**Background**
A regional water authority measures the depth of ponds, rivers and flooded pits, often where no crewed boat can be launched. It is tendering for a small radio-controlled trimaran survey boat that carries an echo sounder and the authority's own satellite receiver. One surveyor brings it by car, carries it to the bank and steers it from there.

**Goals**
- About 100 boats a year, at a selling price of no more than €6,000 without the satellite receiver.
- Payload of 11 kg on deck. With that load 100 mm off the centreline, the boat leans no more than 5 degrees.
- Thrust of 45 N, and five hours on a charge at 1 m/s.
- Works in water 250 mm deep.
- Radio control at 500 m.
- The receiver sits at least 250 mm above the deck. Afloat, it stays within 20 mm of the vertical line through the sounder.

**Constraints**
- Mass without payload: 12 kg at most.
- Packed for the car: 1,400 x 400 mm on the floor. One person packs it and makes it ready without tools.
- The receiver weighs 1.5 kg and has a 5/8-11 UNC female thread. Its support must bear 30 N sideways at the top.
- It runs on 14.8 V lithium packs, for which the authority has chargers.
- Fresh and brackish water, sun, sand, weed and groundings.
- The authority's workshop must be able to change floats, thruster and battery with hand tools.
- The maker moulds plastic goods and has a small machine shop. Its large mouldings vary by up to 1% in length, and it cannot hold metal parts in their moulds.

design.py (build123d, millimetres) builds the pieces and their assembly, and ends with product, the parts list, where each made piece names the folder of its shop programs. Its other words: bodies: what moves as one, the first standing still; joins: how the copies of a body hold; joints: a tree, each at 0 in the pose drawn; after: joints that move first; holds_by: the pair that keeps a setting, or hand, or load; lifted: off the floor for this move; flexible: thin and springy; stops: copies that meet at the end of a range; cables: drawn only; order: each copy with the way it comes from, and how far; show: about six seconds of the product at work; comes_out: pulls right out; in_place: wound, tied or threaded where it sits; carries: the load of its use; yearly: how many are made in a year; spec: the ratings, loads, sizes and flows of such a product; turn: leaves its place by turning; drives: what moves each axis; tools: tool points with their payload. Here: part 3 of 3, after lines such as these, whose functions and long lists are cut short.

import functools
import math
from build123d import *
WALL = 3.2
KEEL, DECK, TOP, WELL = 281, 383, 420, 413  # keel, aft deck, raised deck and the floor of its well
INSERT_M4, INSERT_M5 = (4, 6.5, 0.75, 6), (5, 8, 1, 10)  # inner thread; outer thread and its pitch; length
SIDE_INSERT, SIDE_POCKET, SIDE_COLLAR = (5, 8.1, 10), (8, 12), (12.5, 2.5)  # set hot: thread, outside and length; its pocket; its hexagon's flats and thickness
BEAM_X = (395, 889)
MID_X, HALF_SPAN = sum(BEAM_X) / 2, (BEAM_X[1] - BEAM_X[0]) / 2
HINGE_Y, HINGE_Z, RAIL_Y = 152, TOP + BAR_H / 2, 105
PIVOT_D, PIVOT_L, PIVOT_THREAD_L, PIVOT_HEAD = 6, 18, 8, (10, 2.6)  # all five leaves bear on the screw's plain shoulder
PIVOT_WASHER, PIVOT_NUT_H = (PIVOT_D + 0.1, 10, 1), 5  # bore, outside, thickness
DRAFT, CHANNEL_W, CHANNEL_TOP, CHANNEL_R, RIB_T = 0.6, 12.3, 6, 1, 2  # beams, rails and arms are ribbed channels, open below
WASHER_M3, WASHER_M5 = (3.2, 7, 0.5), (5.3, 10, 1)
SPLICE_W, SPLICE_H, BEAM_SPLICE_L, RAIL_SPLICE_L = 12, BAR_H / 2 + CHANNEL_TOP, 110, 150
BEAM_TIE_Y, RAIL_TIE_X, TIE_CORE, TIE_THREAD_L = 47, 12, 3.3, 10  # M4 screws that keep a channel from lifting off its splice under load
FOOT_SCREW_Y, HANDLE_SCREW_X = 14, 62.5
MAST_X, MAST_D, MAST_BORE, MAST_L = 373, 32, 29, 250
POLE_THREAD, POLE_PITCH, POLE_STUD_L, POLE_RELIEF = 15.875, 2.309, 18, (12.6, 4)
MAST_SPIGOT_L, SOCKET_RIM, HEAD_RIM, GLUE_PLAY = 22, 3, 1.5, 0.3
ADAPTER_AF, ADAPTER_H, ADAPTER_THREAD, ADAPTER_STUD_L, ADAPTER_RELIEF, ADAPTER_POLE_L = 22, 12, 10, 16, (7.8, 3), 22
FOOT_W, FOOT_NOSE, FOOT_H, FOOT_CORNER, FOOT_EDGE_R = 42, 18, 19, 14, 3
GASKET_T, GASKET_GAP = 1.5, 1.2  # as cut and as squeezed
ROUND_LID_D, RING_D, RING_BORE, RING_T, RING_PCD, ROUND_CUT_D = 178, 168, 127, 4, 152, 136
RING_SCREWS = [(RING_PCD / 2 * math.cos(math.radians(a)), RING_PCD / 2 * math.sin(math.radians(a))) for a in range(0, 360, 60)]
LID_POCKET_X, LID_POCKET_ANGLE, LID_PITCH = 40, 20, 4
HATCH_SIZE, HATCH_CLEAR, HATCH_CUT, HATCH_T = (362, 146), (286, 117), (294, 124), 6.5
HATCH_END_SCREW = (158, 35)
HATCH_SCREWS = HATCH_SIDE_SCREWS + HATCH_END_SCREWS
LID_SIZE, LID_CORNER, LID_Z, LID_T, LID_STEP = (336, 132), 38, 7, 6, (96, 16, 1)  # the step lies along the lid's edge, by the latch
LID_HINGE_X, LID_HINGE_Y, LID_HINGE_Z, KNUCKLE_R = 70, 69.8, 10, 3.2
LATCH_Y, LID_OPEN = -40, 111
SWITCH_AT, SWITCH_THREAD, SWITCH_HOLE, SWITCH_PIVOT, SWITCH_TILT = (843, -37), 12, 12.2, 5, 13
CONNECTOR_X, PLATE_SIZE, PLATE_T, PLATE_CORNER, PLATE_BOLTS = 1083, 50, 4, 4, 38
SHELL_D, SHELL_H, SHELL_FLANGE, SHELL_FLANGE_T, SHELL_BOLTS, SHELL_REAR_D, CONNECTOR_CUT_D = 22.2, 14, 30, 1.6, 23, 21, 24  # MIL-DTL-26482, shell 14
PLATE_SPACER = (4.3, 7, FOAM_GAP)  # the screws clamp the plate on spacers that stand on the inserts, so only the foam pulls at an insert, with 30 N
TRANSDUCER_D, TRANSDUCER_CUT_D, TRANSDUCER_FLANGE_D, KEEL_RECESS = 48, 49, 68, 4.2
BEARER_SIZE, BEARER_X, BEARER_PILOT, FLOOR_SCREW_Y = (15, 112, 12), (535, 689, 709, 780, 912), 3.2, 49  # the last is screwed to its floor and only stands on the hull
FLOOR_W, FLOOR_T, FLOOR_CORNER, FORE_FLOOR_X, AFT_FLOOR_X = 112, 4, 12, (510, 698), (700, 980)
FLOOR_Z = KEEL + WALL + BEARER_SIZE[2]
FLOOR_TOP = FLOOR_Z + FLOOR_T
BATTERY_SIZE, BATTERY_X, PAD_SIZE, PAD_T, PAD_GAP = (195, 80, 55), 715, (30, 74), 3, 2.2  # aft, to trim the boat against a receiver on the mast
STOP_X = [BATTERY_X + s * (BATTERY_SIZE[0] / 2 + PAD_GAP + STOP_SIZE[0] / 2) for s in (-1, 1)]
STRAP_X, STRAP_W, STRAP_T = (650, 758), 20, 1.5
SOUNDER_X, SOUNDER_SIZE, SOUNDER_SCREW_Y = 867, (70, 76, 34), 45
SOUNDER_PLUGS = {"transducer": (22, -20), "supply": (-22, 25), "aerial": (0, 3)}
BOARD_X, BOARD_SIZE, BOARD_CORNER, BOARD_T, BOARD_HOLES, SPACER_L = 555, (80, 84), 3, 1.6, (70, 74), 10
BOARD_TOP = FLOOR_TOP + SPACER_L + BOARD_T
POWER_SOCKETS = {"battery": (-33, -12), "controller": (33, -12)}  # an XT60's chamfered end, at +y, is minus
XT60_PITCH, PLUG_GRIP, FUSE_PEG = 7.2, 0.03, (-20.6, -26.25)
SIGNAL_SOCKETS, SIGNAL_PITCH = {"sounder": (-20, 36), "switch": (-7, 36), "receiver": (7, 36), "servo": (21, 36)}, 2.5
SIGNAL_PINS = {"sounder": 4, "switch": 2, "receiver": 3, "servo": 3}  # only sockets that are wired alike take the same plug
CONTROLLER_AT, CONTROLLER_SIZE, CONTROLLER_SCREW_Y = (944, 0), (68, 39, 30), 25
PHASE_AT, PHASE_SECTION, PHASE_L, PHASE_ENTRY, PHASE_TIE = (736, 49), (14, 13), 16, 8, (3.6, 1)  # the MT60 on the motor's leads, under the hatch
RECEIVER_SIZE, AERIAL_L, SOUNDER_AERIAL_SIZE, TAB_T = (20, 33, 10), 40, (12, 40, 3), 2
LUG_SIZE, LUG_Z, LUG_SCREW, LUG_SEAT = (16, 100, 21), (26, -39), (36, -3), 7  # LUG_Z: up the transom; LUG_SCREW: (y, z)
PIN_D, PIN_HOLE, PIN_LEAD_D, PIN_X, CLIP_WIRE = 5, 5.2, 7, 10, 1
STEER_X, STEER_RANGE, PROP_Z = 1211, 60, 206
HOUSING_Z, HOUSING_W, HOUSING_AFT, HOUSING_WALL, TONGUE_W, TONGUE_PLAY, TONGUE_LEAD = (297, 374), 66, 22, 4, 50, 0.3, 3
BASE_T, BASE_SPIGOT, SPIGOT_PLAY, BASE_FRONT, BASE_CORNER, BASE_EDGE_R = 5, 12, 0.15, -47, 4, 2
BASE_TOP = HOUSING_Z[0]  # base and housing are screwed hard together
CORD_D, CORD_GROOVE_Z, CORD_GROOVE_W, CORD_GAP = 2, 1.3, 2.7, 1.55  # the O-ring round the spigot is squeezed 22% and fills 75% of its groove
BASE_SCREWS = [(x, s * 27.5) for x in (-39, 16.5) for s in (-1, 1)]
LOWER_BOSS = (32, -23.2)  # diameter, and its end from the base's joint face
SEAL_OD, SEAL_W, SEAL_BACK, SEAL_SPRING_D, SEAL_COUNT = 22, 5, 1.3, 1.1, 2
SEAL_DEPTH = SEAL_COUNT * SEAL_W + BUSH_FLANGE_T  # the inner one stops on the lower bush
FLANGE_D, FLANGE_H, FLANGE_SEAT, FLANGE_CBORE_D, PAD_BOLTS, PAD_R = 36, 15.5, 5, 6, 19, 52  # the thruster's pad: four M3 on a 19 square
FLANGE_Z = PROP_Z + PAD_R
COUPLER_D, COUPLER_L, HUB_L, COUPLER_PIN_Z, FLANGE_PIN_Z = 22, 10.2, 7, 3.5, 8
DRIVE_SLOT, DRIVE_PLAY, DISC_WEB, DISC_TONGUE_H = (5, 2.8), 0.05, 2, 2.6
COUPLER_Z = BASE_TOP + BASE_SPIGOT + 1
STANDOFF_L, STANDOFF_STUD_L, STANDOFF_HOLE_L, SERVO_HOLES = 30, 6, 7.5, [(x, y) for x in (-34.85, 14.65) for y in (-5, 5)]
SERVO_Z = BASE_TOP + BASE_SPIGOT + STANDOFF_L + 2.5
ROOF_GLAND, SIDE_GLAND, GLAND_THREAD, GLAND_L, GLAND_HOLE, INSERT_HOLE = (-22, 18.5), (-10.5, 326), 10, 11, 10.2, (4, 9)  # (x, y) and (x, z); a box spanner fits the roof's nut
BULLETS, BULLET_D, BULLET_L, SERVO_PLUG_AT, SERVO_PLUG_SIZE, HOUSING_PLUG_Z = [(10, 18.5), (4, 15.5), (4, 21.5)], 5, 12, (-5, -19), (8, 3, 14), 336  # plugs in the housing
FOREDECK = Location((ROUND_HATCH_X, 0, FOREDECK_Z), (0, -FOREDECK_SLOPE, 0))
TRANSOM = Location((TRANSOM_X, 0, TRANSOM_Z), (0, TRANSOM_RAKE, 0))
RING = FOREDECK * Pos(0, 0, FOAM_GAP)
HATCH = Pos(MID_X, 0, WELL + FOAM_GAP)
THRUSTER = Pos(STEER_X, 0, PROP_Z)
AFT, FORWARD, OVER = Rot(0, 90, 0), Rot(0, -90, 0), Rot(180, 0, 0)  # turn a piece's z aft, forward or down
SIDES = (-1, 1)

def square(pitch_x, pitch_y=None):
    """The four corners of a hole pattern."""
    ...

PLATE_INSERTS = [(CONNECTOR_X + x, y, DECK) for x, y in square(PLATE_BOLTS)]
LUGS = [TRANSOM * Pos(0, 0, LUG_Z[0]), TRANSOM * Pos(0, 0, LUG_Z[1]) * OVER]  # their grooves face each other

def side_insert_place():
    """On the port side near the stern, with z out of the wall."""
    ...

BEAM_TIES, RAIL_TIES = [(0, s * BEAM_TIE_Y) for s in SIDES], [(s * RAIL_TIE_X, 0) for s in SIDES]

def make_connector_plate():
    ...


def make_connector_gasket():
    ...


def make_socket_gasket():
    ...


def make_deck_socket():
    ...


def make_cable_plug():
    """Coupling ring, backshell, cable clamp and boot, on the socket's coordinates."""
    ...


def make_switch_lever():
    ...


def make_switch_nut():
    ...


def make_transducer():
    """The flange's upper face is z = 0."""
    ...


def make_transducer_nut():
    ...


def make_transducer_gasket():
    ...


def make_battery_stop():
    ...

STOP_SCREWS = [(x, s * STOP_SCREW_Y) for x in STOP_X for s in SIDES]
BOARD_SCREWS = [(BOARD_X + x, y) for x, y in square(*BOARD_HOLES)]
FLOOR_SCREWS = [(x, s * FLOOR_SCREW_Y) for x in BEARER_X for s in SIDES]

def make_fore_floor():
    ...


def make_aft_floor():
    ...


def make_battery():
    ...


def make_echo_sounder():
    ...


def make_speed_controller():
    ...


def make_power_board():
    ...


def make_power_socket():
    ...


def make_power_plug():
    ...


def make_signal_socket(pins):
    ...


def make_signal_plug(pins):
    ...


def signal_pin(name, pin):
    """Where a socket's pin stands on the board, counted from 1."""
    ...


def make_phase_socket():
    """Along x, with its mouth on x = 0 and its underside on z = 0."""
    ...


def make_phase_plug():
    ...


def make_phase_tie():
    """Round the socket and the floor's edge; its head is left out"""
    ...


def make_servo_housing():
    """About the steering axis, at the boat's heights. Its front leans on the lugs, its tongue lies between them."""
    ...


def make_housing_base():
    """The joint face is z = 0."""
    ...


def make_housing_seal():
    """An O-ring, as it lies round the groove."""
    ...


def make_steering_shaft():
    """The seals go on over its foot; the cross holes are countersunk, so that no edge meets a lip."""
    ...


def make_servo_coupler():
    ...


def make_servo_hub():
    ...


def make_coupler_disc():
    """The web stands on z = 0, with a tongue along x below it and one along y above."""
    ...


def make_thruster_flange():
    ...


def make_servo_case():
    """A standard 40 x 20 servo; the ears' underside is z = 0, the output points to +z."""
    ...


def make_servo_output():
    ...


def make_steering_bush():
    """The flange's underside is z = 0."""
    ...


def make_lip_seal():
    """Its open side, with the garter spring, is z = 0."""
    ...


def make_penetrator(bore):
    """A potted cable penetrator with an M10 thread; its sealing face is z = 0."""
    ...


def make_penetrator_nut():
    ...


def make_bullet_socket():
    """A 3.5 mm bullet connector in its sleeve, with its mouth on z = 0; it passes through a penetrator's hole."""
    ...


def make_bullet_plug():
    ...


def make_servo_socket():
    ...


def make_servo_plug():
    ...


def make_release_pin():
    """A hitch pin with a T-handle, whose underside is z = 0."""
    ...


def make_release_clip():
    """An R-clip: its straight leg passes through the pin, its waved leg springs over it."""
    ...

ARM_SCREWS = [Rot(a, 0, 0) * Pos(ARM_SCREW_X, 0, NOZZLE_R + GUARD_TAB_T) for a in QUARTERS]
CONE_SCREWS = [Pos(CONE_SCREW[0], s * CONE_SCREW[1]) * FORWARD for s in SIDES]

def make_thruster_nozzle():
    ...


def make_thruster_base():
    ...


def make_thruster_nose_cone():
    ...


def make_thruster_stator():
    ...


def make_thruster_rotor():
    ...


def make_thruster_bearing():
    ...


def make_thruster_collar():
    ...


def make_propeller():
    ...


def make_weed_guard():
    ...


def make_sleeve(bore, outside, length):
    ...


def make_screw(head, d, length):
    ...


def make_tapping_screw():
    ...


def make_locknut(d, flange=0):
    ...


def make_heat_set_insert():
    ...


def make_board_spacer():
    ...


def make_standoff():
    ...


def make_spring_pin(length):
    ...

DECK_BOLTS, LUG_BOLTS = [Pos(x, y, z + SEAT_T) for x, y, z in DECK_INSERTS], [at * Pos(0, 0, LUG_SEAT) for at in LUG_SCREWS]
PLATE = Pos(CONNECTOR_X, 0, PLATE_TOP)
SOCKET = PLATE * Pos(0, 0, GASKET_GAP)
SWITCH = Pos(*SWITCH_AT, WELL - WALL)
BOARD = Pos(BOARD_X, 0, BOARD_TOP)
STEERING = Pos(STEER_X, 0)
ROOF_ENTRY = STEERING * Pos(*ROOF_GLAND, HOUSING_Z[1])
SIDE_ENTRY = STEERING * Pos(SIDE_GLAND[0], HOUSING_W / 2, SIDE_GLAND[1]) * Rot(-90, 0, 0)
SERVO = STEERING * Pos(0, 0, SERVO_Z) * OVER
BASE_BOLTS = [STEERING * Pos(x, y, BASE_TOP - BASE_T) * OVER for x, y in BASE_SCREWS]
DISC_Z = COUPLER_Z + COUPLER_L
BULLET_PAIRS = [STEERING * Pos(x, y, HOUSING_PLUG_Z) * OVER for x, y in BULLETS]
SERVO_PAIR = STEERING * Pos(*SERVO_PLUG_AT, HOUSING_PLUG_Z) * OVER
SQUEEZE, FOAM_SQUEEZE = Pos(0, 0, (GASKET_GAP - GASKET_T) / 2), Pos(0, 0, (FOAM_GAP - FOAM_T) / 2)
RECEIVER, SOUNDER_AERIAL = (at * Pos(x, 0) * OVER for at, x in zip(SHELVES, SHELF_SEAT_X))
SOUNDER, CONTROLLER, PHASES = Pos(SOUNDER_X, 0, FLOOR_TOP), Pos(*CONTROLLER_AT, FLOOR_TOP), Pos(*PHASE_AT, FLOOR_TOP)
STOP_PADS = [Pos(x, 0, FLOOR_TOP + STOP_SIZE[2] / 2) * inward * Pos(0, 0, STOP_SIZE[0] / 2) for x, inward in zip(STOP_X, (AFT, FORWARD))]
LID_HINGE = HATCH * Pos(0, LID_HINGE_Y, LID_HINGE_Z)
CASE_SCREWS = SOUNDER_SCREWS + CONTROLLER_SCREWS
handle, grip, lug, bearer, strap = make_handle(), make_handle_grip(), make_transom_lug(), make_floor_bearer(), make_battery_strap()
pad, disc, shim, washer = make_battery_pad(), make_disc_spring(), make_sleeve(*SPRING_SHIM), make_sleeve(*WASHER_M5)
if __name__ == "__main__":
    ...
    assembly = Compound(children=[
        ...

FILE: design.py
        SWITCH * Pos(0, 0, SWITCH_PIVOT) * Rot(0, SWITCH_TILT, 0) * make_switch_lever(),  # Switch lever-1
        SWITCH * Pos(0, 0, WALL) * make_switch_nut(),  # Switch nut-1
        Pos(CONNECTOR_X, 0, DECK) * FOAM_SQUEEZE * make_connector_gasket(),  # Connector gasket-1
        *[Pos(*at) * make_sleeve(*PLATE_SPACER) for at in PLATE_INSERTS],  # Plate spacer
        PLATE * Pos(0, 0, -PLATE_T) * make_connector_plate(),  # Connector plate-1
        *[PLATE * Pos(x, y) * make_screw("button", 4, 10) for x, y in square(PLATE_BOLTS)],  # Plate screw
        PLATE * SQUEEZE * make_socket_gasket(),  # Socket gasket-1
        SOCKET * make_deck_socket(),  # Deck socket-1
        *[SOCKET * Pos(x, y, SHELL_FLANGE_T) * make_screw("button", 3, 6) for x, y in square(SHELL_BOLTS)],  # Button screw M3x6
        SOCKET * make_cable_plug(),  # Cable plug-1
        Pos(MAST_X, 0, KEEL + KEEL_RECESS - GASKET_GAP) * make_transducer(),  # Transducer-1
        Pos(MAST_X, 0, KEEL + KEEL_RECESS - GASKET_GAP) * SQUEEZE * make_transducer_gasket(),  # Transducer gasket-1
        Pos(MAST_X, 0, KEEL + KEEL_RECESS + WALL) * make_transducer_nut(),  # Transducer nut-1
        *[Pos(x, 0, KEEL + WALL) * bearer for x in BEARER_X],  # Floor bearer
        Pos(FORE_FLOOR_X[0], 0, FLOOR_Z) * make_fore_floor(),  # Fore floor-1
        Pos(AFT_FLOOR_X[0], 0, FLOOR_Z) * make_aft_floor(),  # Aft floor-1
        *[Pos(x, y, FLOOR_TOP) * make_tapping_screw() for x, y in FLOOR_SCREWS],  # Floor screw
        *[Pos(x, 0, FLOOR_TOP) * make_battery_stop() for x in STOP_X],  # Battery stop
        *[Pos(x, y, FLOOR_Z) * OVER * make_tapping_screw() for x, y in STOP_SCREWS],  # Floor screw
        *[at * pad for at in [Pos(x, 0, FLOOR_TOP) for x in STRAP_X] + STOP_PADS],  # Battery pad
        Pos(BATTERY_X, 0, FLOOR_TOP + PAD_GAP) * make_battery(),  # Battery-1
        *[Pos(x, 0, FLOOR_Z) * strap for x in STRAP_X],  # Battery strap
        SOUNDER * make_echo_sounder(),  # Echo sounder-1
        CONTROLLER * make_speed_controller(),  # Speed controller-1
        PHASES * make_phase_socket(),  # Phase socket-1
        PHASES * make_phase_plug(),  # Phase plug-1
        PHASES * Pos(-PHASE_L / 2, 0) * make_phase_tie(),  # Phase tie-1
        *[Pos(x, y, FLOOR_TOP + TAB_T) * make_screw("button", 3, 12) for x, y in CASE_SCREWS],  # Button screw M3x12
        *[Pos(x, y, FLOOR_Z) * OVER * make_locknut(3) for x, y in CASE_SCREWS],  # Floor nut
        *[Pos(x, y, FLOOR_TOP) * make_board_spacer() for x, y in BOARD_SCREWS],  # Board spacer
        *[Pos(x, y, FLOOR_Z) * OVER * make_screw("button", 3, 8) for x, y in BOARD_SCREWS],  # Button screw M3x8
        BOARD * Pos(0, 0, -BOARD_T) * make_power_board(),  # Power board-1
        *[Pos(x, y, BOARD_TOP) * make_screw("button", 3, 6) for x, y in BOARD_SCREWS],  # Button screw M3x6
        *[BOARD * Pos(*at) * make_power_socket() for at in POWER_SOCKETS.values()],  # Power socket
        *[BOARD * Pos(*at) * make_power_plug() for at in POWER_SOCKETS.values()],  # Power plug
        BOARD * Pos(*SIGNAL_SOCKETS["sounder"]) * make_signal_socket(SIGNAL_PINS["sounder"]),  # Sounder socket-1
        BOARD * Pos(*SIGNAL_SOCKETS["sounder"]) * make_signal_plug(SIGNAL_PINS["sounder"]),  # Sounder plug-1
        BOARD * Pos(*SIGNAL_SOCKETS["switch"]) * make_signal_socket(SIGNAL_PINS["switch"]),  # Switch socket-1
        BOARD * Pos(*SIGNAL_SOCKETS["switch"]) * make_signal_plug(SIGNAL_PINS["switch"]),  # Switch plug-1
        *[BOARD * Pos(*SIGNAL_SOCKETS[name]) * make_signal_socket(SIGNAL_PINS[name]) for name in ("receiver", "servo")],  # Signal socket
        *[BOARD * Pos(*SIGNAL_SOCKETS[name]) * make_signal_plug(SIGNAL_PINS[name]) for name in ("receiver", "servo")],  # Signal plug
        *[at * lug for at in LUGS],  # Transom lug
        *[at * Pos(0, 0, WASHER_M5[2]) * make_screw("cap", 5, 16) for at in LUG_BOLTS],  # Lug screw
        TRANSOM * Pos(PIN_X, 0, LUG_Z[0] + LUG_SIZE[2] / 2) * make_release_pin(),  # Release pin-1
        TRANSOM * Pos(PIN_X, 0, LUG_Z[1] - LUG_SIZE[2] / 2 - CLIP_WIRE) * make_release_clip(),  # Release clip-1
        STEERING * make_servo_housing(),  # Servo housing-1
        *[STEERING * Pos(x, y, HOUSING_Z[0]) * OVER * make_heat_set_insert() for x, y in BASE_SCREWS],  # Housing insert
        ROOF_ENTRY * make_penetrator(8),  # Roof penetrator-1
        SIDE_ENTRY * make_penetrator(6),  # Side penetrator-1
        *[at * Pos(0, 0, -HOUSING_WALL) * OVER * make_penetrator_nut() for at in (ROOF_ENTRY, SIDE_ENTRY)],  # Penetrator nut
        *[at * make_bullet_socket() for at in BULLET_PAIRS],  # Bullet socket
        *[at * make_bullet_plug() for at in BULLET_PAIRS],  # Bullet plug
        SERVO_PAIR * make_servo_socket(),  # Servo socket-1
        SERVO_PAIR * make_servo_plug(),  # Servo plug-1
        STEERING * Pos(0, 0, BASE_TOP + CORD_GROOVE_Z + CORD_GROOVE_W / 2) * make_housing_seal(),  # Housing seal-1
        STEERING * Pos(0, 0, BASE_TOP) * make_housing_base(),  # Housing base-1
        *[at * make_sleeve(*WASHER_M3) for at in BASE_BOLTS],  # Washer M3
        *[at * Pos(0, 0, WASHER_M3[2]) * make_screw("button", 3, 12) for at in BASE_BOLTS],  # Button screw M3x12
        STEERING * Pos(0, 0, BASE_TOP + BASE_SPIGOT) * make_steering_bush(),  # Steering bush-1

        STEERING * Pos(0, 0, BASE_TOP + LOWER_BOSS[1] + SEAL_DEPTH) * OVER * make_steering_bush(),  # Steering bush-2
        *[STEERING * Pos(0, 0, BASE_TOP + LOWER_BOSS[1] + k * SEAL_W) * make_lip_seal() for k in range(SEAL_COUNT)],  # Lip seal
        *[STEERING * Pos(x, y, BASE_TOP + BASE_SPIGOT) * make_standoff() for x, y in SERVO_HOLES],  # Servo standoff
        SERVO * make_servo_case(),  # Servo case-1
        SERVO * Rot(0, 0, 90) * make_servo_output(),  # Servo output-1
        STEERING * Pos(0, 0, DISC_Z + DISC_WEB + HUB_L) * OVER * Rot(0, 0, 90) * make_servo_hub(),  # Servo hub-1
        STEERING * Pos(0, 0, DISC_Z) * make_coupler_disc(),  # Coupler disc-1
        *[STEERING * Pos(x, y, SERVO_Z) * make_screw("button", 3, 8) for x, y in SERVO_HOLES],  # Button screw M3x8
        STEERING * Pos(0, 0, COUPLER_Z) * make_servo_coupler(),  # Servo coupler-1
        STEERING * Pos(0, COUPLER_D / 2, COUPLER_Z + COUPLER_PIN_Z) * Rot(90, 0, 0) * make_spring_pin(COUPLER_D),  # Coupler pin-1
        STEERING * Pos(0, 0, FLANGE_Z) * make_steering_shaft(),  # Steering shaft-1
        STEERING * Pos(0, 0, FLANGE_Z) * make_thruster_flange(),  # Thruster flange-1
        STEERING * Pos(0, 16, FLANGE_Z + FLANGE_PIN_Z) * Rot(90, 0, 0) * make_spring_pin(32),  # Flange pin-1
        *[STEERING * Pos(x, y, FLANGE_Z + FLANGE_SEAT) * make_screw("cap", 3, 10) for x, y in square(PAD_BOLTS)],  # Flange screw
        THRUSTER * make_thruster_nozzle(),  # Thruster nozzle-1
        THRUSTER * make_thruster_base(),  # Thruster base-1
        THRUSTER * make_thruster_nose_cone(),  # Thruster nose cone-1
        *[THRUSTER * at * make_screw("cap", 3, 30) for at in CONE_SCREWS],  # Nose cone screw
        THRUSTER * make_thruster_stator(),  # Thruster stator-1
        *[THRUSTER * Pos(x, 0) * AFT * make_thruster_bearing() for x in (-33, -12)],  # Thruster bearing
        THRUSTER * make_thruster_rotor(),  # Thruster rotor-1
        THRUSTER * Pos(-38.1, 0) * AFT * make_thruster_collar(),  # Thruster collar-1
        THRUSTER * make_propeller(),  # Propeller-1
        THRUSTER * make_weed_guard(),  # Weed guard-1
        *[THRUSTER * at * make_screw("button", 3, 12) for at in ARM_SCREWS],  # Button screw M3x12
    ])


# ======== The product ========


def copies(name, first, last=None):
    """Name-1 to Name-first, or Name-first to Name-last."""
    return [f"{name}-{k}" for k in (range(first, last + 1) if last else range(1, first + 1))]


def spot(place, *point):
    return list((place * Pos(*point)).position)


def way(place, *vector):
    return list((place * Pos(*vector)).position - place.position)


def made(folder, material, finish, *threads):
    return {"folder": folder, "material": material, "finish": finish, **({"threads": list(threads)} if threads else {})}


def bought(name, material, finish, grams, *threads):
    return {"bought": name, "material": material, "finish": finish, "grams": grams, **({"threads": list(threads)} if threads else {})}


def stainless(name, finish="stainless steel"):
    return {"bought": name, "material": "stainless steel 316", "finish": finish}


def thread(d, start, end, pitch=None, male=False):
    return {"male": male, "d": d, "pitch": pitch or {3: 0.5, 4: 0.7, 5: 0.8, 10: 1.5}[d], "from": list(start), "to": list(end)}


def put(names, towards=(0, 0, 1), travel=40):
    return {"put": [names] if isinstance(names, str) else names, "from": list(towards), "travel": travel}


def group(name, first, *steps):
    return {"group": name, "steps": [{"put": [first] if isinstance(first, str) else first}, *steps]}


def wire(d, finish, *points):
    """A cable through (point, direction) or (point, direction, body)."""
    return {"d": d, "finish": finish, "through": [[p[2] if len(p) > 2 else "hull", list(p[0]), list(p[1])] for p in points]}


X, Y, Z, NX, NY, NZ = (1, 0, 0), (0, 1, 0), (0, 0, 1), (-1, 0, 0), (0, -1, 0), (0, 0, -1)
YELLOW, BLACK, ANODISED, ALUMINIUM, STEEL = "#f7df05 plastic", "#2b2b2d plastic", "black anodised", "aluminium 6061-T6", "stainless steel 316"
THRUSTER_NAME = "flooded brushless thruster 16 V 390 W, 24 A, 76 mm propeller"
SERVO_NAME = "waterproof hobby servo standard 65 g, digital, metal gears, 7.4 V, 3.2 N m"
SWITCH_NAME = "booted toggle switch M12, on-off, SPST, 10 A, IP67"
HANDLE_NAME = "two-shot carrying handle 150, ribbed soft grip, M5 inserts at 125"
LONG_LID_NAME = "lid with quarter-turn latch for deck hatch 286 x 117"
SOUNDER_NAME = "single-beam echo sounder 200 kHz with Bluetooth, 10 to 18 V, 3 W"
PLUG_TOP, SIGNAL_TOP, BATTERY_END = BOARD_TOP + 24, BOARD_TOP + 10, BATTERY_X - BATTERY_SIZE[0] / 2
THRUSTER_FIXED = ["Thruster nozzle-1", "Thruster base-1", "Thruster nose cone-1", *copies("Nose cone screw", 2), "Thruster stator-1", *copies("Thruster bearing", 2)]
THRUSTER_TURNING = ["Thruster rotor-1", "Thruster collar-1", "Propeller-1"]
HEAD_STACKS = [copies("Pivot shim", 4), copies("Disc spring", 4), copies("Disc spring", 9, 12), copies("Pivot screw", 4)]
NUT_STACKS = [copies("Pivot shim", 5, 8), copies("Disc spring", 5, 8), copies("Disc spring", 13, 16), copies("Pivot washer", 4), copies("Pivot nut", 4)]
BOARD_SOCKETS = [*copies("Power socket", 2), "Sounder socket-1", "Switch socket-1", *copies("Signal socket", 2)]
SOCKETS = [*BOARD_SOCKETS, "Phase socket-1", *copies("Bullet socket", 3), "Servo socket-1"]
PHASE_PINS = [(-1, -3.5, 5.5), (0, 3.5, 5.5), (1, 0, 9.5)]  # each lead's place in the bundle, and its (y, z) in the MT60
GLAND_CORES = [(-1.3, 0), (0.65, -1.15), (0.65, 1.15)]
SERVO_LEAD = [(-1, "white rubber"), (0, "red rubber"), (1, "black rubber")]  # pulse, supply and ground
POWER_LEAD = [(-1, "red rubber"), (1, "black rubber")]
DECK_UP, TRANSOM_AFT, TRANSOM_UP = way(FOREDECK, *Z), way(TRANSOM, *X), way(TRANSOM, *Z)


def tie_threads(spots):
    return [thread(4, (x, y, CHANNEL_TOP), (x, y, CHANNEL_TOP - TIE_THREAD_L)) for x, y in spots]


def signal_plug(name, pin):
    x, y = signal_pin(name, pin)
    return (BOARD_X + x, y, SIGNAL_TOP)


def sounder_plug(name, aside=0):
    x, y = SOUNDER_PLUGS[name]
    return spot(SOUNDER, x, y + aside, SOUNDER_SIZE[2] + 10)


def housed(*point):
    return spot(STEERING, *point)


def power_plug(name, s):
    return (BOARD_X + POWER_SOCKETS[name][0], POWER_SOCKETS[name][1] + s * XT60_PITCH / 2, PLUG_TOP)


product = {
    "name": "Folding survey trimaran",
    "yearly": 100,
    "pieces": {
        "Centre hull": made("centre_hull", "HDPE", YELLOW),
        "Float": made("float", "HDPE", YELLOW),
        "Vent plug": made("vent_plug", "HDPE", YELLOW),
        "Frame quarter left": made("frame_quarter_left", "PA6-GF30", BLACK),
        "Frame quarter right": made("frame_quarter_right", "PA6-GF30", BLACK),
        "Arm": made("arm", "PA6-GF30", BLACK),
        "Beam splice": made("beam_splice", ALUMINIUM, "aluminium", *[thread(5, (-SPLICE_W / 2, s * FOOT_SCREW_Y, 0), (SPLICE_W / 2, s * FOOT_SCREW_Y, 0)) for s in SIDES], *tie_threads(BEAM_TIES)),
        "Rail splice": made("rail_splice", ALUMINIUM, "aluminium", *tie_threads(RAIL_TIES)),
        "Mast foot": made("mast_foot", ALUMINIUM, ANODISED, thread(10, (0, 0, 0), (0, 0, -FOOT_H))),
        "Mast adapter": made("mast_adapter", STEEL, "stainless steel", thread(10, (0, 0, -ADAPTER_RELIEF[1]), (0, 0, -ADAPTER_STUD_L), male=True),
                             thread(POLE_THREAD, (0, 0, ADAPTER_H + POLE_RELIEF[1]), (0, 0, ADAPTER_H + ADAPTER_POLE_L), POLE_PITCH, True)),
        "Mast socket": made("mast_socket", ALUMINIUM, "aluminium", thread(POLE_THREAD, (0, 0, 0), (0, 0, SOCKET_RIM + MAST_SPIGOT_L), POLE_PITCH)),
        "Mast head": made("mast_head", ALUMINIUM, "aluminium", thread(POLE_THREAD, (0, 0, HEAD_RIM + POLE_RELIEF[1]), (0, 0, HEAD_RIM + POLE_STUD_L), POLE_PITCH, True)),
        "Round hatch gasket": made("round_hatch_gasket", "foam", "black foam"),
        "Long hatch gasket": made("long_hatch_gasket", "foam", "black foam"),
        "Connector gasket": made("connector_gasket", "foam", "black foam"),
        "Socket gasket": made("socket_gasket", "rubber EPDM", "black rubber"),
        "Transducer gasket": made("transducer_gasket", "rubber EPDM", "black rubber"),
        "Connector plate": made("connector_plate", ALUMINIUM, ANODISED),
        "Floor bearer": made("floor_bearer", "HDPE", BLACK),
        "Fore floor": made("fore_floor", "ABS", BLACK),
        "Aft floor": made("aft_floor", "ABS", BLACK),
        "Aerial shelf": made("aerial_shelf", "ABS", BLACK),
        "Battery stop": made("battery_stop", "ABS", BLACK),
        "Battery pad": made("battery_pad", "foam", "black foam"),
        "Power board": made("power_board", "FR4", "green"),
        "Transom lug": made("transom_lug", "PA6", "#3c3c3e plastic"),
        "Servo housing": made("servo_housing", "ASA", "#e6e5dc plastic"),
        "Housing base": made("housing_base", "acetal (POM)", "#e6e5dc plastic"),
        "Steering shaft": made("steering_shaft", STEEL, "stainless steel"),
        "Servo coupler": made("servo_coupler", ALUMINIUM, "aluminium"),
        "Coupler disc": made("coupler_disc", "acetal (POM)", "white plastic"),
        "Servo hub": made("servo_hub", ALUMINIUM, "aluminium"),
        "Thruster flange": made("thruster_flange", ALUMINIUM, ANODISED),
        "Weed guard": made("weed_guard", "PA12", BLACK),
        "Handle": bought(HANDLE_NAME, "PA6", BLACK, 42, *[thread(5, (s * HANDLE_SCREW_X, 0, 0), (s * HANDLE_SCREW_X, 0, 13)) for s in SIDES]),
        "Handle grip": bought(HANDLE_NAME, "TPE", YELLOW, 16),
        "Mast tube": bought("carbon fibre tube 32 x 29 x 250", "carbon fibre", "#26231f plastic", 56),
        "Thread cap": bought("vinyl thread cap for 5/8 in", "soft PVC", "#ff7a14 plastic", 1.4),
        "Round hatch ring": bought("ring for twist-out deck hatch 7 in", "ASA", BLACK, 58, thread(RING_BORE, (0, 0, RING_T), (0, 0, -12), LID_PITCH)),
        "Round hatch lid": bought("lid for twist-out deck hatch 7 in", "ASA", BLACK, 110, thread(RING_BORE, (0, 0, RING_T - 1), (0, 0, -8), LID_PITCH, True)),
        "Round lid seal": bought("sealing ring for deck hatch 7 in", "rubber EPDM", "black rubber", 2),
        "Long hatch frame": bought("frame for deck hatch 286 x 117", "ASA", BLACK, 150),
        "Long lid seal": bought("sealing strip of soft closed-cell EPDM sponge 3 x 4 for deck hatch 286 x 117", "foam", "black foam", 2),
        "Long hatch lid": bought(LONG_LID_NAME, "ASA", "#3a3836 plastic", 235),
        "Hatch latch": bought(LONG_LID_NAME, "PA6-GF30", BLACK, 6),
        "Lid hinge pin": stainless("ISO2338 3x30"),
        "Main switch": bought(SWITCH_NAME, "PBT-GF30", BLACK, 21, thread(SWITCH_THREAD, (0, 0, 0), (0, 0, 9), 1, True)),
        "Switch lever": bought(SWITCH_NAME, "brass", "black rubber", 5),
        "Switch nut": bought("sealing nut M12 x 1 for toggle switch", "brass", "black rubber", 4, thread(SWITCH_THREAD, (0, 0, 0), (0, 0, 6), 1)),
        "Deck socket": bought("bayonet socket MIL-DTL-26482 shell 14, square flange, 4 x 23 A and 5 x 7.5 A, IP67", "aluminium", "#6f6850 paint", 22),
        "Cable plug": bought("bayonet plug MIL-DTL-26482 shell 14 with clamp and boot, potted, IP67", "aluminium", "#47433a paint", 55),
        "Transducer": bought("flush through-hull depth transducer 200 kHz, stem M48 x 2", "PBT-GF30", BLACK, 300, thread(TRANSDUCER_D, (0, 0, 2), (0, 0, 36), 2, True)),
        "Transducer nut": bought("flanged hull nut M48 x 2", "PA6", BLACK, 18, thread(TRANSDUCER_D, (0, 0, 0), (0, 0, 13), 2)),
        "Echo sounder": bought(SOUNDER_NAME, "ABS", "grey plastic", 240),
        "Sounder aerial": bought("adhesive patch aerial 2.4 GHz, 40 x 12, with coaxial lead and SMA plug", "ABS", BLACK, 3),
        "Battery": bought("lithium polymer battery 4S 14.8 V 16 Ah, with protection board and thermistor", "lithium polymer", "#24468c plastic", 1350),
        "Battery strap": {**bought("hook-and-loop battery strap 20 x 350", "webbing", "black fabric", 7), "flexible": True},
        "Speed controller": bought("waterproof brushless speed controller 120 A, 7 to 25 V, reversing, with phase-current limit set to 24 A and stall cut-off", "aluminium", ANODISED, 150),
        "Radio receiver": bought("radio receiver 2.4 GHz, 4 channels with failsafe, 3.5 to 10 V, 0.5 W", "ABS", BLACK, 8),
        "Power socket": bought("board connector XT60, 30 A", "PA6", "#e8c010 plastic", 3.5),
        "Power plug": bought("cable connector XT60, 30 A", "PA6", "#e8c010 plastic", 3.5),
        "Signal socket": bought("keyed board header, 3 pins at 2.5, 3 A", "PA6", "white plastic", 0.4),
        "Signal plug": bought("keyed crimp plug, 3 pins at 2.5, 3 A", "PA6", "white plastic", 0.4),
        "Sounder socket": bought("keyed board header, 4 pins at 2.5, 3 A", "PA6", "white plastic", 0.5),
        "Sounder plug": bought("keyed crimp plug, 4 pins at 2.5, 3 A", "PA6", "white plastic", 0.5),
        "Switch socket": bought("keyed board header, 2 pins at 2.5, 3 A", "PA6", "white plastic", 0.3),
        "Switch plug": bought("keyed crimp plug, 2 pins at 2.5, 3 A", "PA6", "white plastic", 0.3),
        "Phase socket": bought("cable connector MT60, female, 3 x 30 A", "PA6", "#e8c010 plastic", 4),
        "Phase plug": bought("cable connector MT60, male, 3 x 30 A", "PA6", "#e8c010 plastic", 4),
        "Phase tie": {**bought("cable tie 3.6 x 100", "PA6", BLACK, 0.3), "flexible": True},
        "Bullet socket": bought("sleeved bullet connector 3.5, female, 35 A", "brass", "black rubber", 1),
        "Bullet plug": bought("sleeved bullet connector 3.5, male, 35 A", "brass", "black rubber", 1),
        "Servo socket": bought("keyed servo lead connector, female, 3 pins at 2.5, 3 A", "PA6", BLACK, 0.6),
        "Servo plug": bought("keyed servo lead connector, male, 3 pins at 2.5, 3 A", "PA6", BLACK, 0.4),
        "Board spacer": bought("female-female hexagon standoff M3 x 10", "brass", "brass", 1.7, thread(3, (0, 0, 0), (0, 0, SPACER_L))),
        "Release pin": bought("hitch pin 5 x 92, stainless, with nylon T-handle", STEEL, "black plastic", 18),
        "Release clip": {**bought("R-clip 1 mm for a 5 mm pin, stainless", "stainless spring steel 301", "stainless steel", 0.4), "flexible": True},
        # The penetrators' O-rings and potting are not drawn
        "Roof penetrator": bought("potted cable penetrator M10 with O-ring, cable 8", "aluminium", ANODISED, 4, thread(10, (0, 0, 0), (0, 0, -GLAND_L), male=True)),
        "Side penetrator": bought("potted cable penetrator M10 with O-ring, cable 6", "aluminium", ANODISED, 4, thread(10, (0, 0, 0), (0, 0, -GLAND_L), male=True)),
        "Penetrator nut": bought("thin nut M10 for cable penetrator, 14 across flats", "aluminium", ANODISED, 1.2, thread(10, (0, 0, 0), (0, 0, 5))),
        "Steering bush": bought("flanged plain bush 12 x 14 x 9, flange 20, plastic", "filled pa6 with solid lubricant", "dark grey plastic", 0.77),
        "Lip seal": bought("rotary shaft seal 12 x 22 x 5, type A, rubber-covered, nbr, with garter spring of stainless steel 316", "rubber NBR", "black rubber", 3),
        "Housing seal": bought("O-ring 60 x 2, NBR 70", "rubber NBR", "black rubber", 0.75),
        "Servo standoff": bought("male-female hexagon standoff M3 x 30 + 6", "brass", "brass", 6, thread(3, (0, 0, 0), (0, 0, -STANDOFF_STUD_L), male=True), thread(3, (0, 0, STANDOFF_L), (0, 0, STANDOFF_L - 8))),
        "Servo case": bought(SERVO_NAME, "PA6-GF30", BLACK, 63.8),
        "Servo output": bought(SERVO_NAME, "brass", "brass", 1.2),
        "Coupler pin": bought("slotted spring pin ISO 8752 3 x 22, stainless", "stainless spring steel 301", "stainless steel", 0.8),
        "Flange pin": bought("slotted spring pin ISO 8752 3 x 32, stainless", "stainless spring steel 301", "stainless steel", 1.1),
        "Thruster nozzle": bought(THRUSTER_NAME, "PC", BLACK, 150, *[thread(3, (x, y, PAD_R), (x, y, PAD_R - 7)) for x, y in square(PAD_BOLTS)]),
        "Thruster base": bought(THRUSTER_NAME, "PC", BLACK, 20, *[thread(3, spot(at, 0, 0, -6.1), spot(at, 0, 0, -14)) for at in ARM_SCREWS]),
        "Thruster nose cone": bought(THRUSTER_NAME, "PC", BLACK, 22),
        "Nose cone screw": bought(THRUSTER_NAME, STEEL, "stainless steel", 2),
        "Thruster stator": bought(THRUSTER_NAME, "electrical steel and copper, potted", "copper", 55),
        "Thruster bearing": bought(THRUSTER_NAME, "acetal (POM)", "white plastic", 0.2),
        "Thruster rotor": bought(THRUSTER_NAME, "stainless steel and magnets", "stainless steel", 70),
        "Thruster collar": bought(THRUSTER_NAME, STEEL, "stainless steel", 2),
        "Propeller": bought(THRUSTER_NAME, "PC", "#1673b4 plastic", 15),
        **{f"Insert M{d}": bought(f"self-tapping insert for plastics M{d} x {length}, outside M{outside} x {pitch}, stainless", STEEL, "stainless steel", grams,
                                  thread(d, (0, 0, 0), (0, 0, -length)), thread(outside, (0, 0, 0), (0, 0, -length), -pitch, male=True))
           for (d, outside, pitch, length), grams in ((INSERT_M5, 2), (INSERT_M4, 0.8))},
        "Side insert": bought("heat-set insert M5 x 10, barbed, hexagon flange 12.5, stainless", STEEL, "stainless steel", 4.2, thread(5, (0, 0, 0), (0, 0, -SIDE_INSERT[2]))),
        "Plate spacer": bought("spacer ring 4.3 x 7 x 2, stainless", STEEL, "stainless steel", 0.4),
        "Hatch nut seal": bought("sealing washer 4 x 10 x 1, EPDM", "rubber EPDM", "black rubber", 0.08),
        "Housing insert": {"bought": "INSERT M3x5"},
        # Machine screws that have no locknut, the standoffs and the adapter's M10 carry a nylon locking patch (DIN 267-28), which is not drawn
        "Cap screw M5x12": stainless("ISO4762 M5x12"),
        "Foot screw": stainless("ISO4762 M5x25"),
        "Lug screw": stainless("ISO4762 M5x16"),
        "Flange screw": stainless("ISO4762 M3x10"),
        "Button screw M5x30": stainless("ISO7380 M5x30"),
        "Splice screw": stainless("ISO7380 M5x12"),
        "Plate screw": stainless("ISO7380 M4x10"),
        "Button screw M3x12": stainless("ISO7380 M3x12"),
        "Button screw M3x8": stainless("ISO7380 M3x8"),
        "Button screw M3x6": stainless("ISO7380 M3x6"),
        "Hatch screw": stainless("ISO10642 M4x20", "black stainless steel"),
        "Ring screw": stainless("ISO10642 M4x16", "black stainless steel"),
        "Tie screw": stainless("ISO10642 M4x12", "black stainless steel"),
        "Washer M5": stainless("ISO7089 M5"),
        "Washer M3": stainless("ISO7089 M3"),
        "Pivot screw": bought("low-head shoulder screw 6 x 18, M5 x 8, stainless", STEEL, "stainless steel", 6.6, thread(5, (0, 0, -PIVOT_L), (0, 0, -PIVOT_L - PIVOT_THREAD_L), male=True)),
        "Pivot washer": bought("precision washer 6.1 x 10 x 1, stainless", STEEL, "stainless steel", 0.4),
        "Pivot shim": bought("shim ring DIN 988 7 x 13 x 0.3, stainless", STEEL, "stainless steel", 0.22),
        "Floor screw": stainless("TAPPING 4.2x13"),
        "Pivot nut": bought("nylon-insert nut DIN 985 M5, stainless", STEEL, "stainless steel", 1.3, thread(5, (0, 0, 0), (0, 0, PIVOT_NUT_H))),
        "Floor nut": stainless("ISO10511 M3"),
        "Hatch nut": bought("flanged nylon-insert nut DIN 6926 M4, stainless", STEEL, "stainless steel", 1.3, thread(4, (0, 0, 0), (0, 0, 5))),
        "Disc spring": {**bought("disc spring DIN 2093 A, 12.5 x 6.2 x 0.7, 660 N, stainless, blackened", "stainless spring steel 301", "black stainless steel", 0.51), "flexible": True},
    },
    "bodies": {
        "hull": ["Centre hull-1"],
        "port float": ["Float-1", "Vent plug-1", *copies("Arm", 2), *copies("Insert M5", 5, 8), *copies("Washer M5", 4), *copies("Cap screw M5x12", 4)],
        "starboard float": ["Float-2", "Vent plug-2", *copies("Arm", 3, 4), *copies("Insert M5", 9, 12), *copies("Washer M5", 5, 8), *copies("Cap screw M5x12", 5, 8)],
        "thruster": ["Steering shaft-1", "Servo output-1", "Servo hub-1", "Coupler disc-1", "Servo coupler-1", "Coupler pin-1", "Thruster flange-1", "Flange pin-1", *copies("Flange screw", 4),
                     *THRUSTER_FIXED, "Weed guard-1", *copies("Button screw M3x12", 9, 12)],
        "propeller": THRUSTER_TURNING,
        "round lid": ["Round hatch lid-1", "Round lid seal-1"],
        "long lid": ["Long hatch lid-1"],
        "latch": ["Hatch latch-1"],
        "switch lever": ["Switch lever-1"],
    },
    "joins": [
        ["Side insert-1", "Centre hull-1", "press"],  # set hot
        *[[c, "Servo housing-1", "press"] for c in copies("Housing insert", 4)],  # set hot; their knurl, 4.6 across in the 4.0 hole, is not drawn
        *[[c, "Centre hull-1", "weld"] for c in copies("Floor bearer", 4)],
        *[[f"Vent plug-{k}", f"Float-{k}", "weld"] for k in (1, 2)],
        ["Mast socket-1", "Mast tube-1", "glue"], ["Mast head-1", "Mast tube-1", "glue"],
        ["Thread cap-1", "Mast head-1", "press"],  # stretched over the thread by hand
        # The hatches come with their seals stuck in and their hinge pins driven in
        ["Round lid seal-1", "Round hatch lid-1", "glue"], ["Long lid seal-1", "Long hatch frame-1", "glue"],
        *[[c, "Long hatch frame-1", "press"] for c in copies("Lid hinge pin", 2)],
        ["Cable plug-1", "Deck socket-1", "snap"],  # a bayonet ring that turns into its own detent
        ["Release clip-1", "Release pin-1", "snap"],
        ["Radio receiver-1", "Aerial shelf-1", "glue"], ["Sounder aerial-1", "Aerial shelf-2", "glue"],  # on adhesive tape
        *[[c, seat, "glue"] for c, seat in zip(copies("Battery pad", 4), ["Fore floor-1", "Aft floor-1", *copies("Battery stop", 2)])],
        *[[c, "Power board-1", "solder"] for c in BOARD_SOCKETS],
        *[[c.replace("socket", "plug"), c, "press"] for c in SOCKETS],
        ["Phase tie-1", "Phase socket-1", "tie"], ["Phase tie-1", "Aft floor-1", "tie"],
        *[[c, "Battery-1", "tie"] for c in copies("Battery strap", 2)],  # pulled tight and shut on its own hook-and-loop
        # Bushes, seals and spring pins are sold oversize and drawn as fitted; coupler and flange also shut the bushes and the seals in
        *[[c, "Housing base-1", "press"] for c in copies("Steering bush", 2) + copies("Lip seal", SEAL_COUNT)],
        ["Coupler pin-1", "Servo coupler-1", "press"], ["Coupler pin-1", "Steering shaft-1", "press"],
        ["Flange pin-1", "Thruster flange-1", "press"], ["Flange pin-1", "Steering shaft-1", "press"],
    ],
    "joints": [
        # The leaves are drawn with their play; in use the pivot screws and their springs draw them together
        {"name": "port fold", "type": "hinge", "on": "hull", "moves": "port float", "at": [BEAM_X[0], -HINGE_Y, HINGE_Z], "axis": NX, "range": [0, 90], "lifted": True, "holds_by": ["Arm-1", "Frame quarter left-1"]},
        {"name": "starboard fold", "type": "hinge", "on": "hull", "moves": "starboard float", "at": [BEAM_X[0], HINGE_Y, HINGE_Z], "axis": X, "range": [0, 90], "lifted": True, "holds_by": ["Arm-3", "Frame quarter right-1"]},
        {"name": "steering", "type": "hinge", "on": "hull", "moves": "thruster", "at": [STEER_X, 0, BASE_TOP], "axis": Z, "range": [-STEER_RANGE, STEER_RANGE]},
        {"name": "propeller", "type": "hinge", "on": "thruster", "moves": "propeller", "at": spot(THRUSTER, -20, 0, 0), "axis": X},
        {"name": "round lid", "type": "screw", "on": "hull", "moves": "round lid", "at": spot(RING, 0, 0, 0), "axis": DECK_UP, "pitch": LID_PITCH, "range": [0, 1080], "comes_out": True},
        {"name": "long lid", "type": "hinge", "on": "hull", "moves": "long lid", "at": spot(LID_HINGE, LID_HINGE_X, 0, 0), "axis": NX, "range": [0, LID_OPEN], "after": {"latch": 90}, "holds_by": ["Hatch latch-1", "Long hatch frame-1"]},
        {"name": "latch", "type": "hinge", "on": "long lid", "moves": "latch", "at": spot(HATCH, 0, LATCH_Y, LID_Z), "axis": Z, "range": [0, 90], "holds_by": ["Hatch latch-1", "Long hatch lid-1"]},
        {"name": "main switch", "type": "hinge", "on": "hull", "moves": "switch lever", "at": spot(SWITCH, 0, 0, SWITCH_PIVOT), "axis": NY, "range": [0, 2 * SWITCH_TILT], "holds_by": ["Switch lever-1", "Main switch-1"]},
    ],
    "stops": [
        *[{"joint": "port fold", "at": at, "between": ["Arm-1", "Frame quarter left-1"]} for at in (0, 90)],
        *[{"joint": "starboard fold", "at": at, "between": ["Arm-3", "Frame quarter right-1"]} for at in (0, 90)],
        {"joint": "long lid", "at": LID_OPEN, "between": ["Long hatch lid-1", "Handle-2"]},
    ],
    "drives": [
        {"joint": "steering", "by": ["Servo case-1", "Servo output-1"], "rated": 1.1, "peak": 3.2, "speed": 400, "brake": False},
        {"joint": "propeller", "by": ["Thruster stator-1", "Thruster rotor-1"], "rated": 0.5, "peak": 0.6, "speed": 21000, "brake": False},
    ],
    "tools": [{"on": "Centre hull-1", "at": [MID_X, 0, TOP], "payload_kg": 11}],  # spread, it floats 36 deep when empty and 70 with its payload
    # Rails. 14.8 V: the battery, through the board's 30 A fuse, which matches the 30 A XT60s and lies under the 35 A main relay and the 3.3 mm2 leads.
    #        Flat out on a full pack it carries 24.4 A, 81% of its rating, and 26 A while the servo stalls. 0.2 A to the echo sounder.
    #        The speed controller measures the phase current and holds it to 24 A at any throttle and load (29 A for 2 s), and cuts off a stalled motor.
    #        That is 20 A r.m.s. in the deck socket's 23 A contacts, the 30 A MT60, the 35 A bullets and the 2 mm2 phase cores (thin-wall ETFE outside the hull).
    #        7.4 V: the board's step-down regulator, 5 A; 3 A to the stalled servo, 0.1 A to the receiver.
    # Thruster: speed controller, MT60 under the hatch, deck socket, arched cable, bullet connectors in the servo housing, slack loop. No brake or encoder.
    # Servo: supply and the receiver's steering pulse from the board, three cores to the deck socket, arched cable, plug in the servo housing.
    # Transducer: coaxial lead to the echo sounder, whose aerial is under the deck. Receiver, under the deck too: one lead to the board, the throttle lead to the speed controller.
    # Stop: the deck switch feeds the relay's coil; switched off, both drives are dead. On loss of signal the receiver gives neutral throttle.
    "cables": [
        *[wire(4, colour, ((BATTERY_END, 3 * s - 28, 348), NX), ((560, 3 * s - 26, 358), NX), (power_plug("battery", s), NZ)) for s, colour in POWER_LEAD],
        *[wire(4, colour, (power_plug("controller", s), Z), ((590 - 2 * s, 20, 358), Y), ((630, 54.5 + 2.5 * s, 346), X), ((880, 54.5 + 2.5 * s, 353), X), ((913 + 2.5 * s, 22, 354), NY),
               (spot(CONTROLLER, -28, 3 * s - 6, CONTROLLER_SIZE[2]), NZ)) for s, colour in POWER_LEAD],
        *[wire(3.4, "black rubber", (spot(CONTROLLER, CONTROLLER_SIZE[0] / 2, 0, 18 + 4 * k), X), ((1008, 36, 318 + 4 * k), Y), ((972, 74, 322 + 4 * k), NX), ((716, 84, 320 + 4 * k), NX),
               ((698, 66 + y / 2, 313 + 4 * k), NY), (spot(PHASES, -PHASE_L, y, z), X)) for k, y, z in PHASE_PINS],
        # The deck socket's leads end in plugs that pass through its hole
        *[wire(3.4, "black rubber", (spot(PHASES, PHASE_L - PHASE_ENTRY, y, z), X), ((820, 60, 318 + 4 * k), X), ((960, 58, 336 + 4 * k), X), ((1045, 5 * k, 342), X),
               (spot(SOCKET, -3, 5 * k, -16), Z)) for k, y, z in PHASE_PINS],
        *[wire(1.3, colour, (signal_plug("servo", k + 2), Z), ((610, 66 - 1.5 * k, 350), X), ((900, 68 - 1.5 * k, 356), X), ((1050, 22 - 1.5 * k, 348), (0.9, -0.4, 0)),
               (spot(SOCKET, 4, -3 * k, -16), Z)) for k, colour in SERVO_LEAD],
        *[wire(1.3, colour, (signal_plug("receiver", k + 2), Z), ((520, 18, 362 + 1.5 * k), (-0.9, -0.4, 0)), (spot(RECEIVER, -6, 2.5 * k - 5, RECEIVER_SIZE[2] + 8), Z)) for k, colour in SERVO_LEAD],
        *[wire(1.3, colour, (spot(RECEIVER, -6, 2.5 * k + 5, RECEIVER_SIZE[2] + 8), NZ), ((500, 45, 372 + k), (0.6, 0.8, 0)), ((600, 78, 368 + k), X), ((880, 70, 366 + k), X),
               ((919 + k, 34, 362), NY), (spot(CONTROLLER, -28 + k, 13, CONTROLLER_SIZE[2]), NZ)) for k, colour in SERVO_LEAD[::2]],
        *[wire(1.8, "red rubber", (signal_plug("switch", pin), Z), ((556 + 2 * pin, -10, 372), (0.3, -1, 0)), ((620, 2 * pin - 60, 366), X), ((800, 2 * pin - 58, 358), X),
               (spot(SWITCH, x, 0, -31), Z)) for pin, x in ((1, 0), (2, -9.5))],
        *[wire(1.8, colour, (signal_plug("sounder", pin), Z), ((590, 76 - 2 * pin, 360), X), ((805, 66 - 2 * pin, 364), X), (sounder_plug("supply", 3 - 2 * pin), NZ))
          for pin, colour in ((1, "red rubber"), (2, "black rubber"))],
        # The coaxial leads, the arched cable and the thruster's loop are each drawn as one jacket
        wire(5, "black rubber", ((MAST_X, 0, KEEL + 55), Z), ((404, -16, 368), (0.8, -0.6, 0)), ((500, -68, 352), X), ((850, -68, 356), X), ((885, -45, 364), (0.3, 1, 0)), (sounder_plug("transducer"), NZ)),
        wire(1.8, "black rubber", (sounder_plug("aerial"), Z), ((840, 2, 374), (-0.9, 0, 0.4)), (spot(SOUNDER_AERIAL, 0, 0, SOUNDER_AERIAL_SIZE[2]), Z)),
        wire(8, "black rubber", (spot(SOCKET, 0, 0, 78), Z), ((1140, 5, 502), X), ((1212, 14, 450), NZ), (spot(ROOF_ENTRY, 0, 0, 2), NZ)),
        *[wire(2.2, "black rubber", (spot(ROOF_ENTRY, u + 0.8, v, -GLAND_L), NZ), (spot(ROOF_ENTRY, u + 8.3, v, -GLAND_L - 7.5), X), (spot(pair, -7.5, 0, -BULLET_L - 7.5), X),
               (spot(pair, 0, 0, -BULLET_L), NZ)) for (u, v), pair in zip(GLAND_CORES, BULLET_PAIRS)],
        *[wire(2.2, "black rubber", (spot(pair, 0, 0, BULLET_L - 4), NZ), (housed(-11, 22 + v, 313.5), NX), (housed(u - 26, 14, 318 + v), (-0.1, -0.85, 0.5)), (spot(SIDE_ENTRY, u - 7.5, -v, -26), X),
               (spot(SIDE_ENTRY, u, -v, -18.5), Y), (spot(SIDE_ENTRY, u, -v, -GLAND_L), Y)) for (u, v), pair in zip(GLAND_CORES, BULLET_PAIRS)],
        # The servo's leads are 175 long together, so that their plug hangs below the housing when that is lifted off
        *[wire(1.3, colour, (spot(ROOF_ENTRY, -2, 1.3 * k, -GLAND_L), NZ), (housed(-35, 4, 352 + 1.4 * k), NY), (housed(-30, -16, 356 + 1.4 * k), (0.7, -0.6, 0.3)),
               (housed(-14, -19, 362 + 1.4 * k), X), (spot(SERVO_PAIR, 2.5 * k, 0, -SERVO_PLUG_SIZE[2] - 2), NZ)) for k, colour in SERVO_LEAD],
        *[wire(1.3, colour, (spot(SERVO_PAIR, 2.5 * k, 0, SERVO_PLUG_SIZE[2] / 2), NZ), (housed(3, -19, 320 + 1.4 * k), X), (housed(10 - 1.4 * k, -19, 330), Z),
               (housed(15.5, -6, SERVO_Z + 21 + 1.4 * k), (0, 1, 0.3)), (housed(10.1, 0, SERVO_Z + 22 + 1.4 * k), NX)) for k, colour in SERVO_LEAD],
        # The thruster's loop is 175 long; hard over, it needs 155
        wire(6, "black rubber", (spot(SIDE_ENTRY, 0, 0, 2), Y), ((STEER_X + 6, 64, 318), (0.8, 0.3, -0.5)), ((STEER_X + 20, 69, 286), (-0.2, 0, -1)), ((STEER_X - 10, 66, 267), (-1, -0.1, -0.1)),
             (spot(THRUSTER, -37, 42, 42), (0, -0.7, -0.7), "thruster"), (spot(THRUSTER, -37, 14.5, 14.5), (0, -0.7, -0.7), "thruster")),
    ],
    "order": [
        {"put": ["Centre hull-1"]},
        put(copies("Insert M5", 4) + copies("Insert M4", 4)), put(copies("Insert M5", 13, 16), TRANSOM_AFT), put("Side insert-1", way(side_insert_place(), *Z)),
        put("Transducer gasket-1", NZ), put("Transducer-1", NZ, 70),
        {"put": ["Transducer nut-1"], "path": [[0, 0, 55], [230, 0, 0], [0, 0, 100]]},
        {"put": ["Floor bearer-4"], "path": [[0, 0, 5], [-30, 0, 0], [0, 0, 150]]}, put(copies("Floor bearer", 3), Z, 150),
        group("aft floor", "Aft floor-1", put(["Echo sounder-1", "Speed controller-1", "Battery stop-2", "Battery pad-2", "Phase socket-1"]), put("Battery pad-4", NX),
              {"put": ["Phase tie-1"], "in_place": "tied"}, put(["Floor bearer-5", *copies("Floor screw", 13, 14)], NZ), put(copies("Floor screw", 9, 10) + copies("Button screw M3x12", 4)),
              put(copies("Floor nut", 4), NZ)),
        {"put": ["@aft floor"], "path": [[0, 0, 15], [MID_X - sum(AFT_FLOOR_X) / 2, 0, 0], [0, 0, 130]]},
        group("fore floor", "Fore floor-1", put(["Battery stop-1", "Battery pad-1", *copies("Board spacer", 4)]), put("Battery pad-3", X), put(copies("Button screw M3x8", 4) + copies("Floor screw", 11, 12), NZ),
              group("board", "Power board-1", put(BOARD_SOCKETS)), put("@board"), put(copies("Button screw M3x6", 5, 8))),
        put("@fore floor", Z, 150), put(copies("Floor screw", 8), Z, 150),
        {"put": ["Main switch-1", "Switch lever-1"], "path": [[0, 0, -10], [-4, 0, -20], [-90, 0, 0], [0, 0, 90]]},
        {"put": ["Switch nut-1"], "path": [[0, 0, 7], [4, 0, 20]]},
        group("plate seal", "Connector gasket-1", put(copies("Plate spacer", 4))), put("@plate seal"),
        put("Connector plate-1"), put(copies("Plate screw", 4)), put("Socket gasket-1"), put("Deck socket-1"), put(copies("Button screw M3x6", 4)),
        put("Round hatch gasket-1", DECK_UP), put("Round hatch ring-1", DECK_UP), put(copies("Ring screw", 6), DECK_UP),
        *[{"put": [c], "path": [way(FOREDECK, 0, 0, -18), way(FOREDECK, -x, -y, 0), [0, 0, 60]]} for name in ("Hatch nut seal", "Hatch nut") for c, (x, y) in zip(copies(name, 6), RING_SCREWS)],
        put("Long hatch gasket-1"), put("Long hatch frame-1"), put(copies("Hatch screw", 10)),
        *[{"put": [c], "path": [[0, 0, -18], [-x, -y, 0], [0, 0, 60]]} for c, (x, y) in zip(copies("Hatch nut seal", 7, 16), HATCH_SCREWS)],
        group("fore shelf", "Aerial shelf-1", put("Radio receiver-1", NZ)), {"put": ["@fore shelf"], "path": [[0, 0, -18], [HATCH_END_SCREW[0], 0, 0], [0, 0, 70]]},
        group("aft shelf", "Aerial shelf-2", put("Sounder aerial-1", NZ)), {"put": ["@aft shelf"], "path": [[0, 0, -18], [-HATCH_END_SCREW[0], 0, 0], [0, 0, 70]]},
        *[{"put": [c], "path": [[0, 0, -22], [-x, -y, 0], [0, 0, 70]]} for c, (x, y) in zip(copies("Hatch nut", 7, 16), HATCH_SCREWS)],
        {"put": ["Phase plug-1"], "path": [[10, 0, 0], [0, 0, 130]]},
        {"put": ["Battery-1"], "path": [[0, 0, 35], [-32, 0, 0], [0, 0, 100]]}, {"put": copies("Battery strap", 2), "in_place": "threaded"},
        put([c.replace("socket", "plug") for c in BOARD_SOCKETS], Z, 130),
        put("Long lid seal-1"),

        {"put": ["Long hatch lid-1", "Hatch latch-1"], "turn": {"at": spot(HATCH, 0, -HATCH_CLEAR[1] / 2, -9), "axis": X, "angle": 3}, "path": [[0, 6, 0], [0, 0, 50]]},
        put("Lid hinge pin-1", NX), put("Lid hinge pin-2", X),
        group("rear half", "Beam splice-2", put("Frame quarter left-2"), put("Frame quarter right-2"), put(copies("Splice screw", 2), X)),
        group("frame", "Beam splice-1", put("Frame quarter left-1"), put("Frame quarter right-1"), put("Mast foot-1", NX), put(copies("Foot screw", 2), NX),
              put("@rear half", X), put(copies("Rail splice", 2), NZ), put(copies("Tie screw", 8)),
              put(["Handle-1", "Handle grip-1"]), put(["Handle-2", "Handle grip-2"]), put(copies("Button screw M5x30", 4), NZ)),
        put("@frame", Z, 60), put(copies("Washer M5", 9, 12)), put(copies("Cap screw M5x12", 9, 12)),
        put(copies("Arm", 2), NY, 60), put(copies("Arm", 3, 4), Y, 60),
        *[put(stack[end::2], outboard) for stack in HEAD_STACKS for end, outboard in enumerate((NX, X))],
        *[put(stack[end::2], inboard, 15) for stack in NUT_STACKS for end, inboard in enumerate((X, NX))],
        # The floats go on last, and their screws find the inserts in the arms' slots
        group("port float", "Float-1", put(copies("Insert M5", 5, 8) + ["Vent plug-1"], NY)), {"put": ["@port float"], "path": [[0, 2, 0], [0, 0, -130]]},
        group("starboard float", "Float-2", put(copies("Insert M5", 9, 12) + ["Vent plug-2"], Y)), {"put": ["@starboard float"], "path": [[0, -2, 0], [0, 0, -130]]},
        *[put(copies(name, first, first + 3), outboard, 60) for name in ("Washer M5", "Cap screw M5x12") for first, outboard in ((1, NY), (5, Y))],
        put(copies("Transom lug", 2), TRANSOM_AFT), put(copies("Washer M5", 13, 16), TRANSOM_AFT), put(copies("Lug screw", 4), TRANSOM_AFT),
        group("shaft", "Steering shaft-1", put("Servo coupler-1"), put("Coupler pin-1", Y)),
        group("housing", "Servo housing-1", put(copies("Housing insert", 4), NZ), put("Roof penetrator-1"), put("Penetrator nut-1", NZ, 80),
              put("Side penetrator-1", Y), {"put": ["Penetrator nut-2"], "path": [[0, -10, 0], [0, 0, -45]]},
              put([*copies("Bullet socket", 3), "Servo socket-1"], NZ, 70), put([*copies("Bullet plug", 3), "Servo plug-1"], NZ, 70)),
        group("thruster", THRUSTER_FIXED + THRUSTER_TURNING, put("Weed guard-1", NX, 70),
              *[put(c, way(at, *Z)) for c, at in zip(copies("Button screw M3x12", 9, 12), ARM_SCREWS)], put("Thruster flange-1"), put(copies("Flange screw", 4))),
        group("servo", ["Servo case-1", "Servo output-1"], put("Servo hub-1", NZ)),
        group("steering unit", "Housing base-1", put("Housing seal-1"), put("Steering bush-1"), put("Steering bush-2", NZ), put("@shaft", Z, 70),
              put("Lip seal-2", NZ), put("Lip seal-1", NZ),  # after the shaft, over a fitting sleeve that covers the cross hole; the inner one is filled with grease first
              put(["Coupler disc-1", *copies("Servo standoff", 4)]), put("@servo"), put(copies("Button screw M3x8", 5, 8)), put("@housing", Z, 80),
              put(copies("Washer M3", 4), NZ), put(copies("Button screw M3x12", 5, 8), NZ), put("@thruster", NZ), put("Flange pin-1", Y, 50)),
        put("@steering unit", TRANSOM_AFT, 100), put("Release pin-1", TRANSOM_UP, 110), put("Release clip-1", Y, 60),
        {**put("Cable plug-1"), "turn": {"at": spot(SOCKET, 0, 0, 0), "axis": Z, "angle": -30}},
        group("round lid", "Round hatch lid-1", put("Round lid seal-1", [-v for v in DECK_UP])), put("@round lid", DECK_UP),
        put("Mast adapter-1"),
        group("mast", "Mast tube-1", put("Mast socket-1", NZ), put("Mast head-1"), put("Thread cap-1")), put("@mast"),
    ],
    "show": [
        {"move": {"port fold": 90, "starboard fold": 90}, "seconds": 1.8},
        {"move": {"main switch": 2 * SWITCH_TILT}, "seconds": 0.3},
        {"move": {"propeller": 1080}, "seconds": 1, "steady": True},
        {"move": {"propeller": 2160, "steering": 45}, "seconds": 1, "steady": True},
        {"move": {"propeller": 3780, "steering": -45}, "seconds": 1.5, "steady": True},
        {"move": {"propeller": 4680, "steering": 0}, "seconds": 0.8, "steady": True},
    ],
    "carries": [{"on": ["Fore floor-1", "Aft floor-1"], "newtons": 110}],
    "spec": {"size": [1240, 325, None], "grams": 10000, "volts": 14.8, "run_hours": 5,
             "loads": [{"on": "Thruster nozzle-1", "newtons": 45, "way": NX, "at": spot(THRUSTER, 0, 0, 0)}, {"joint": "steering", "newton_metres": 3.2}]},
}
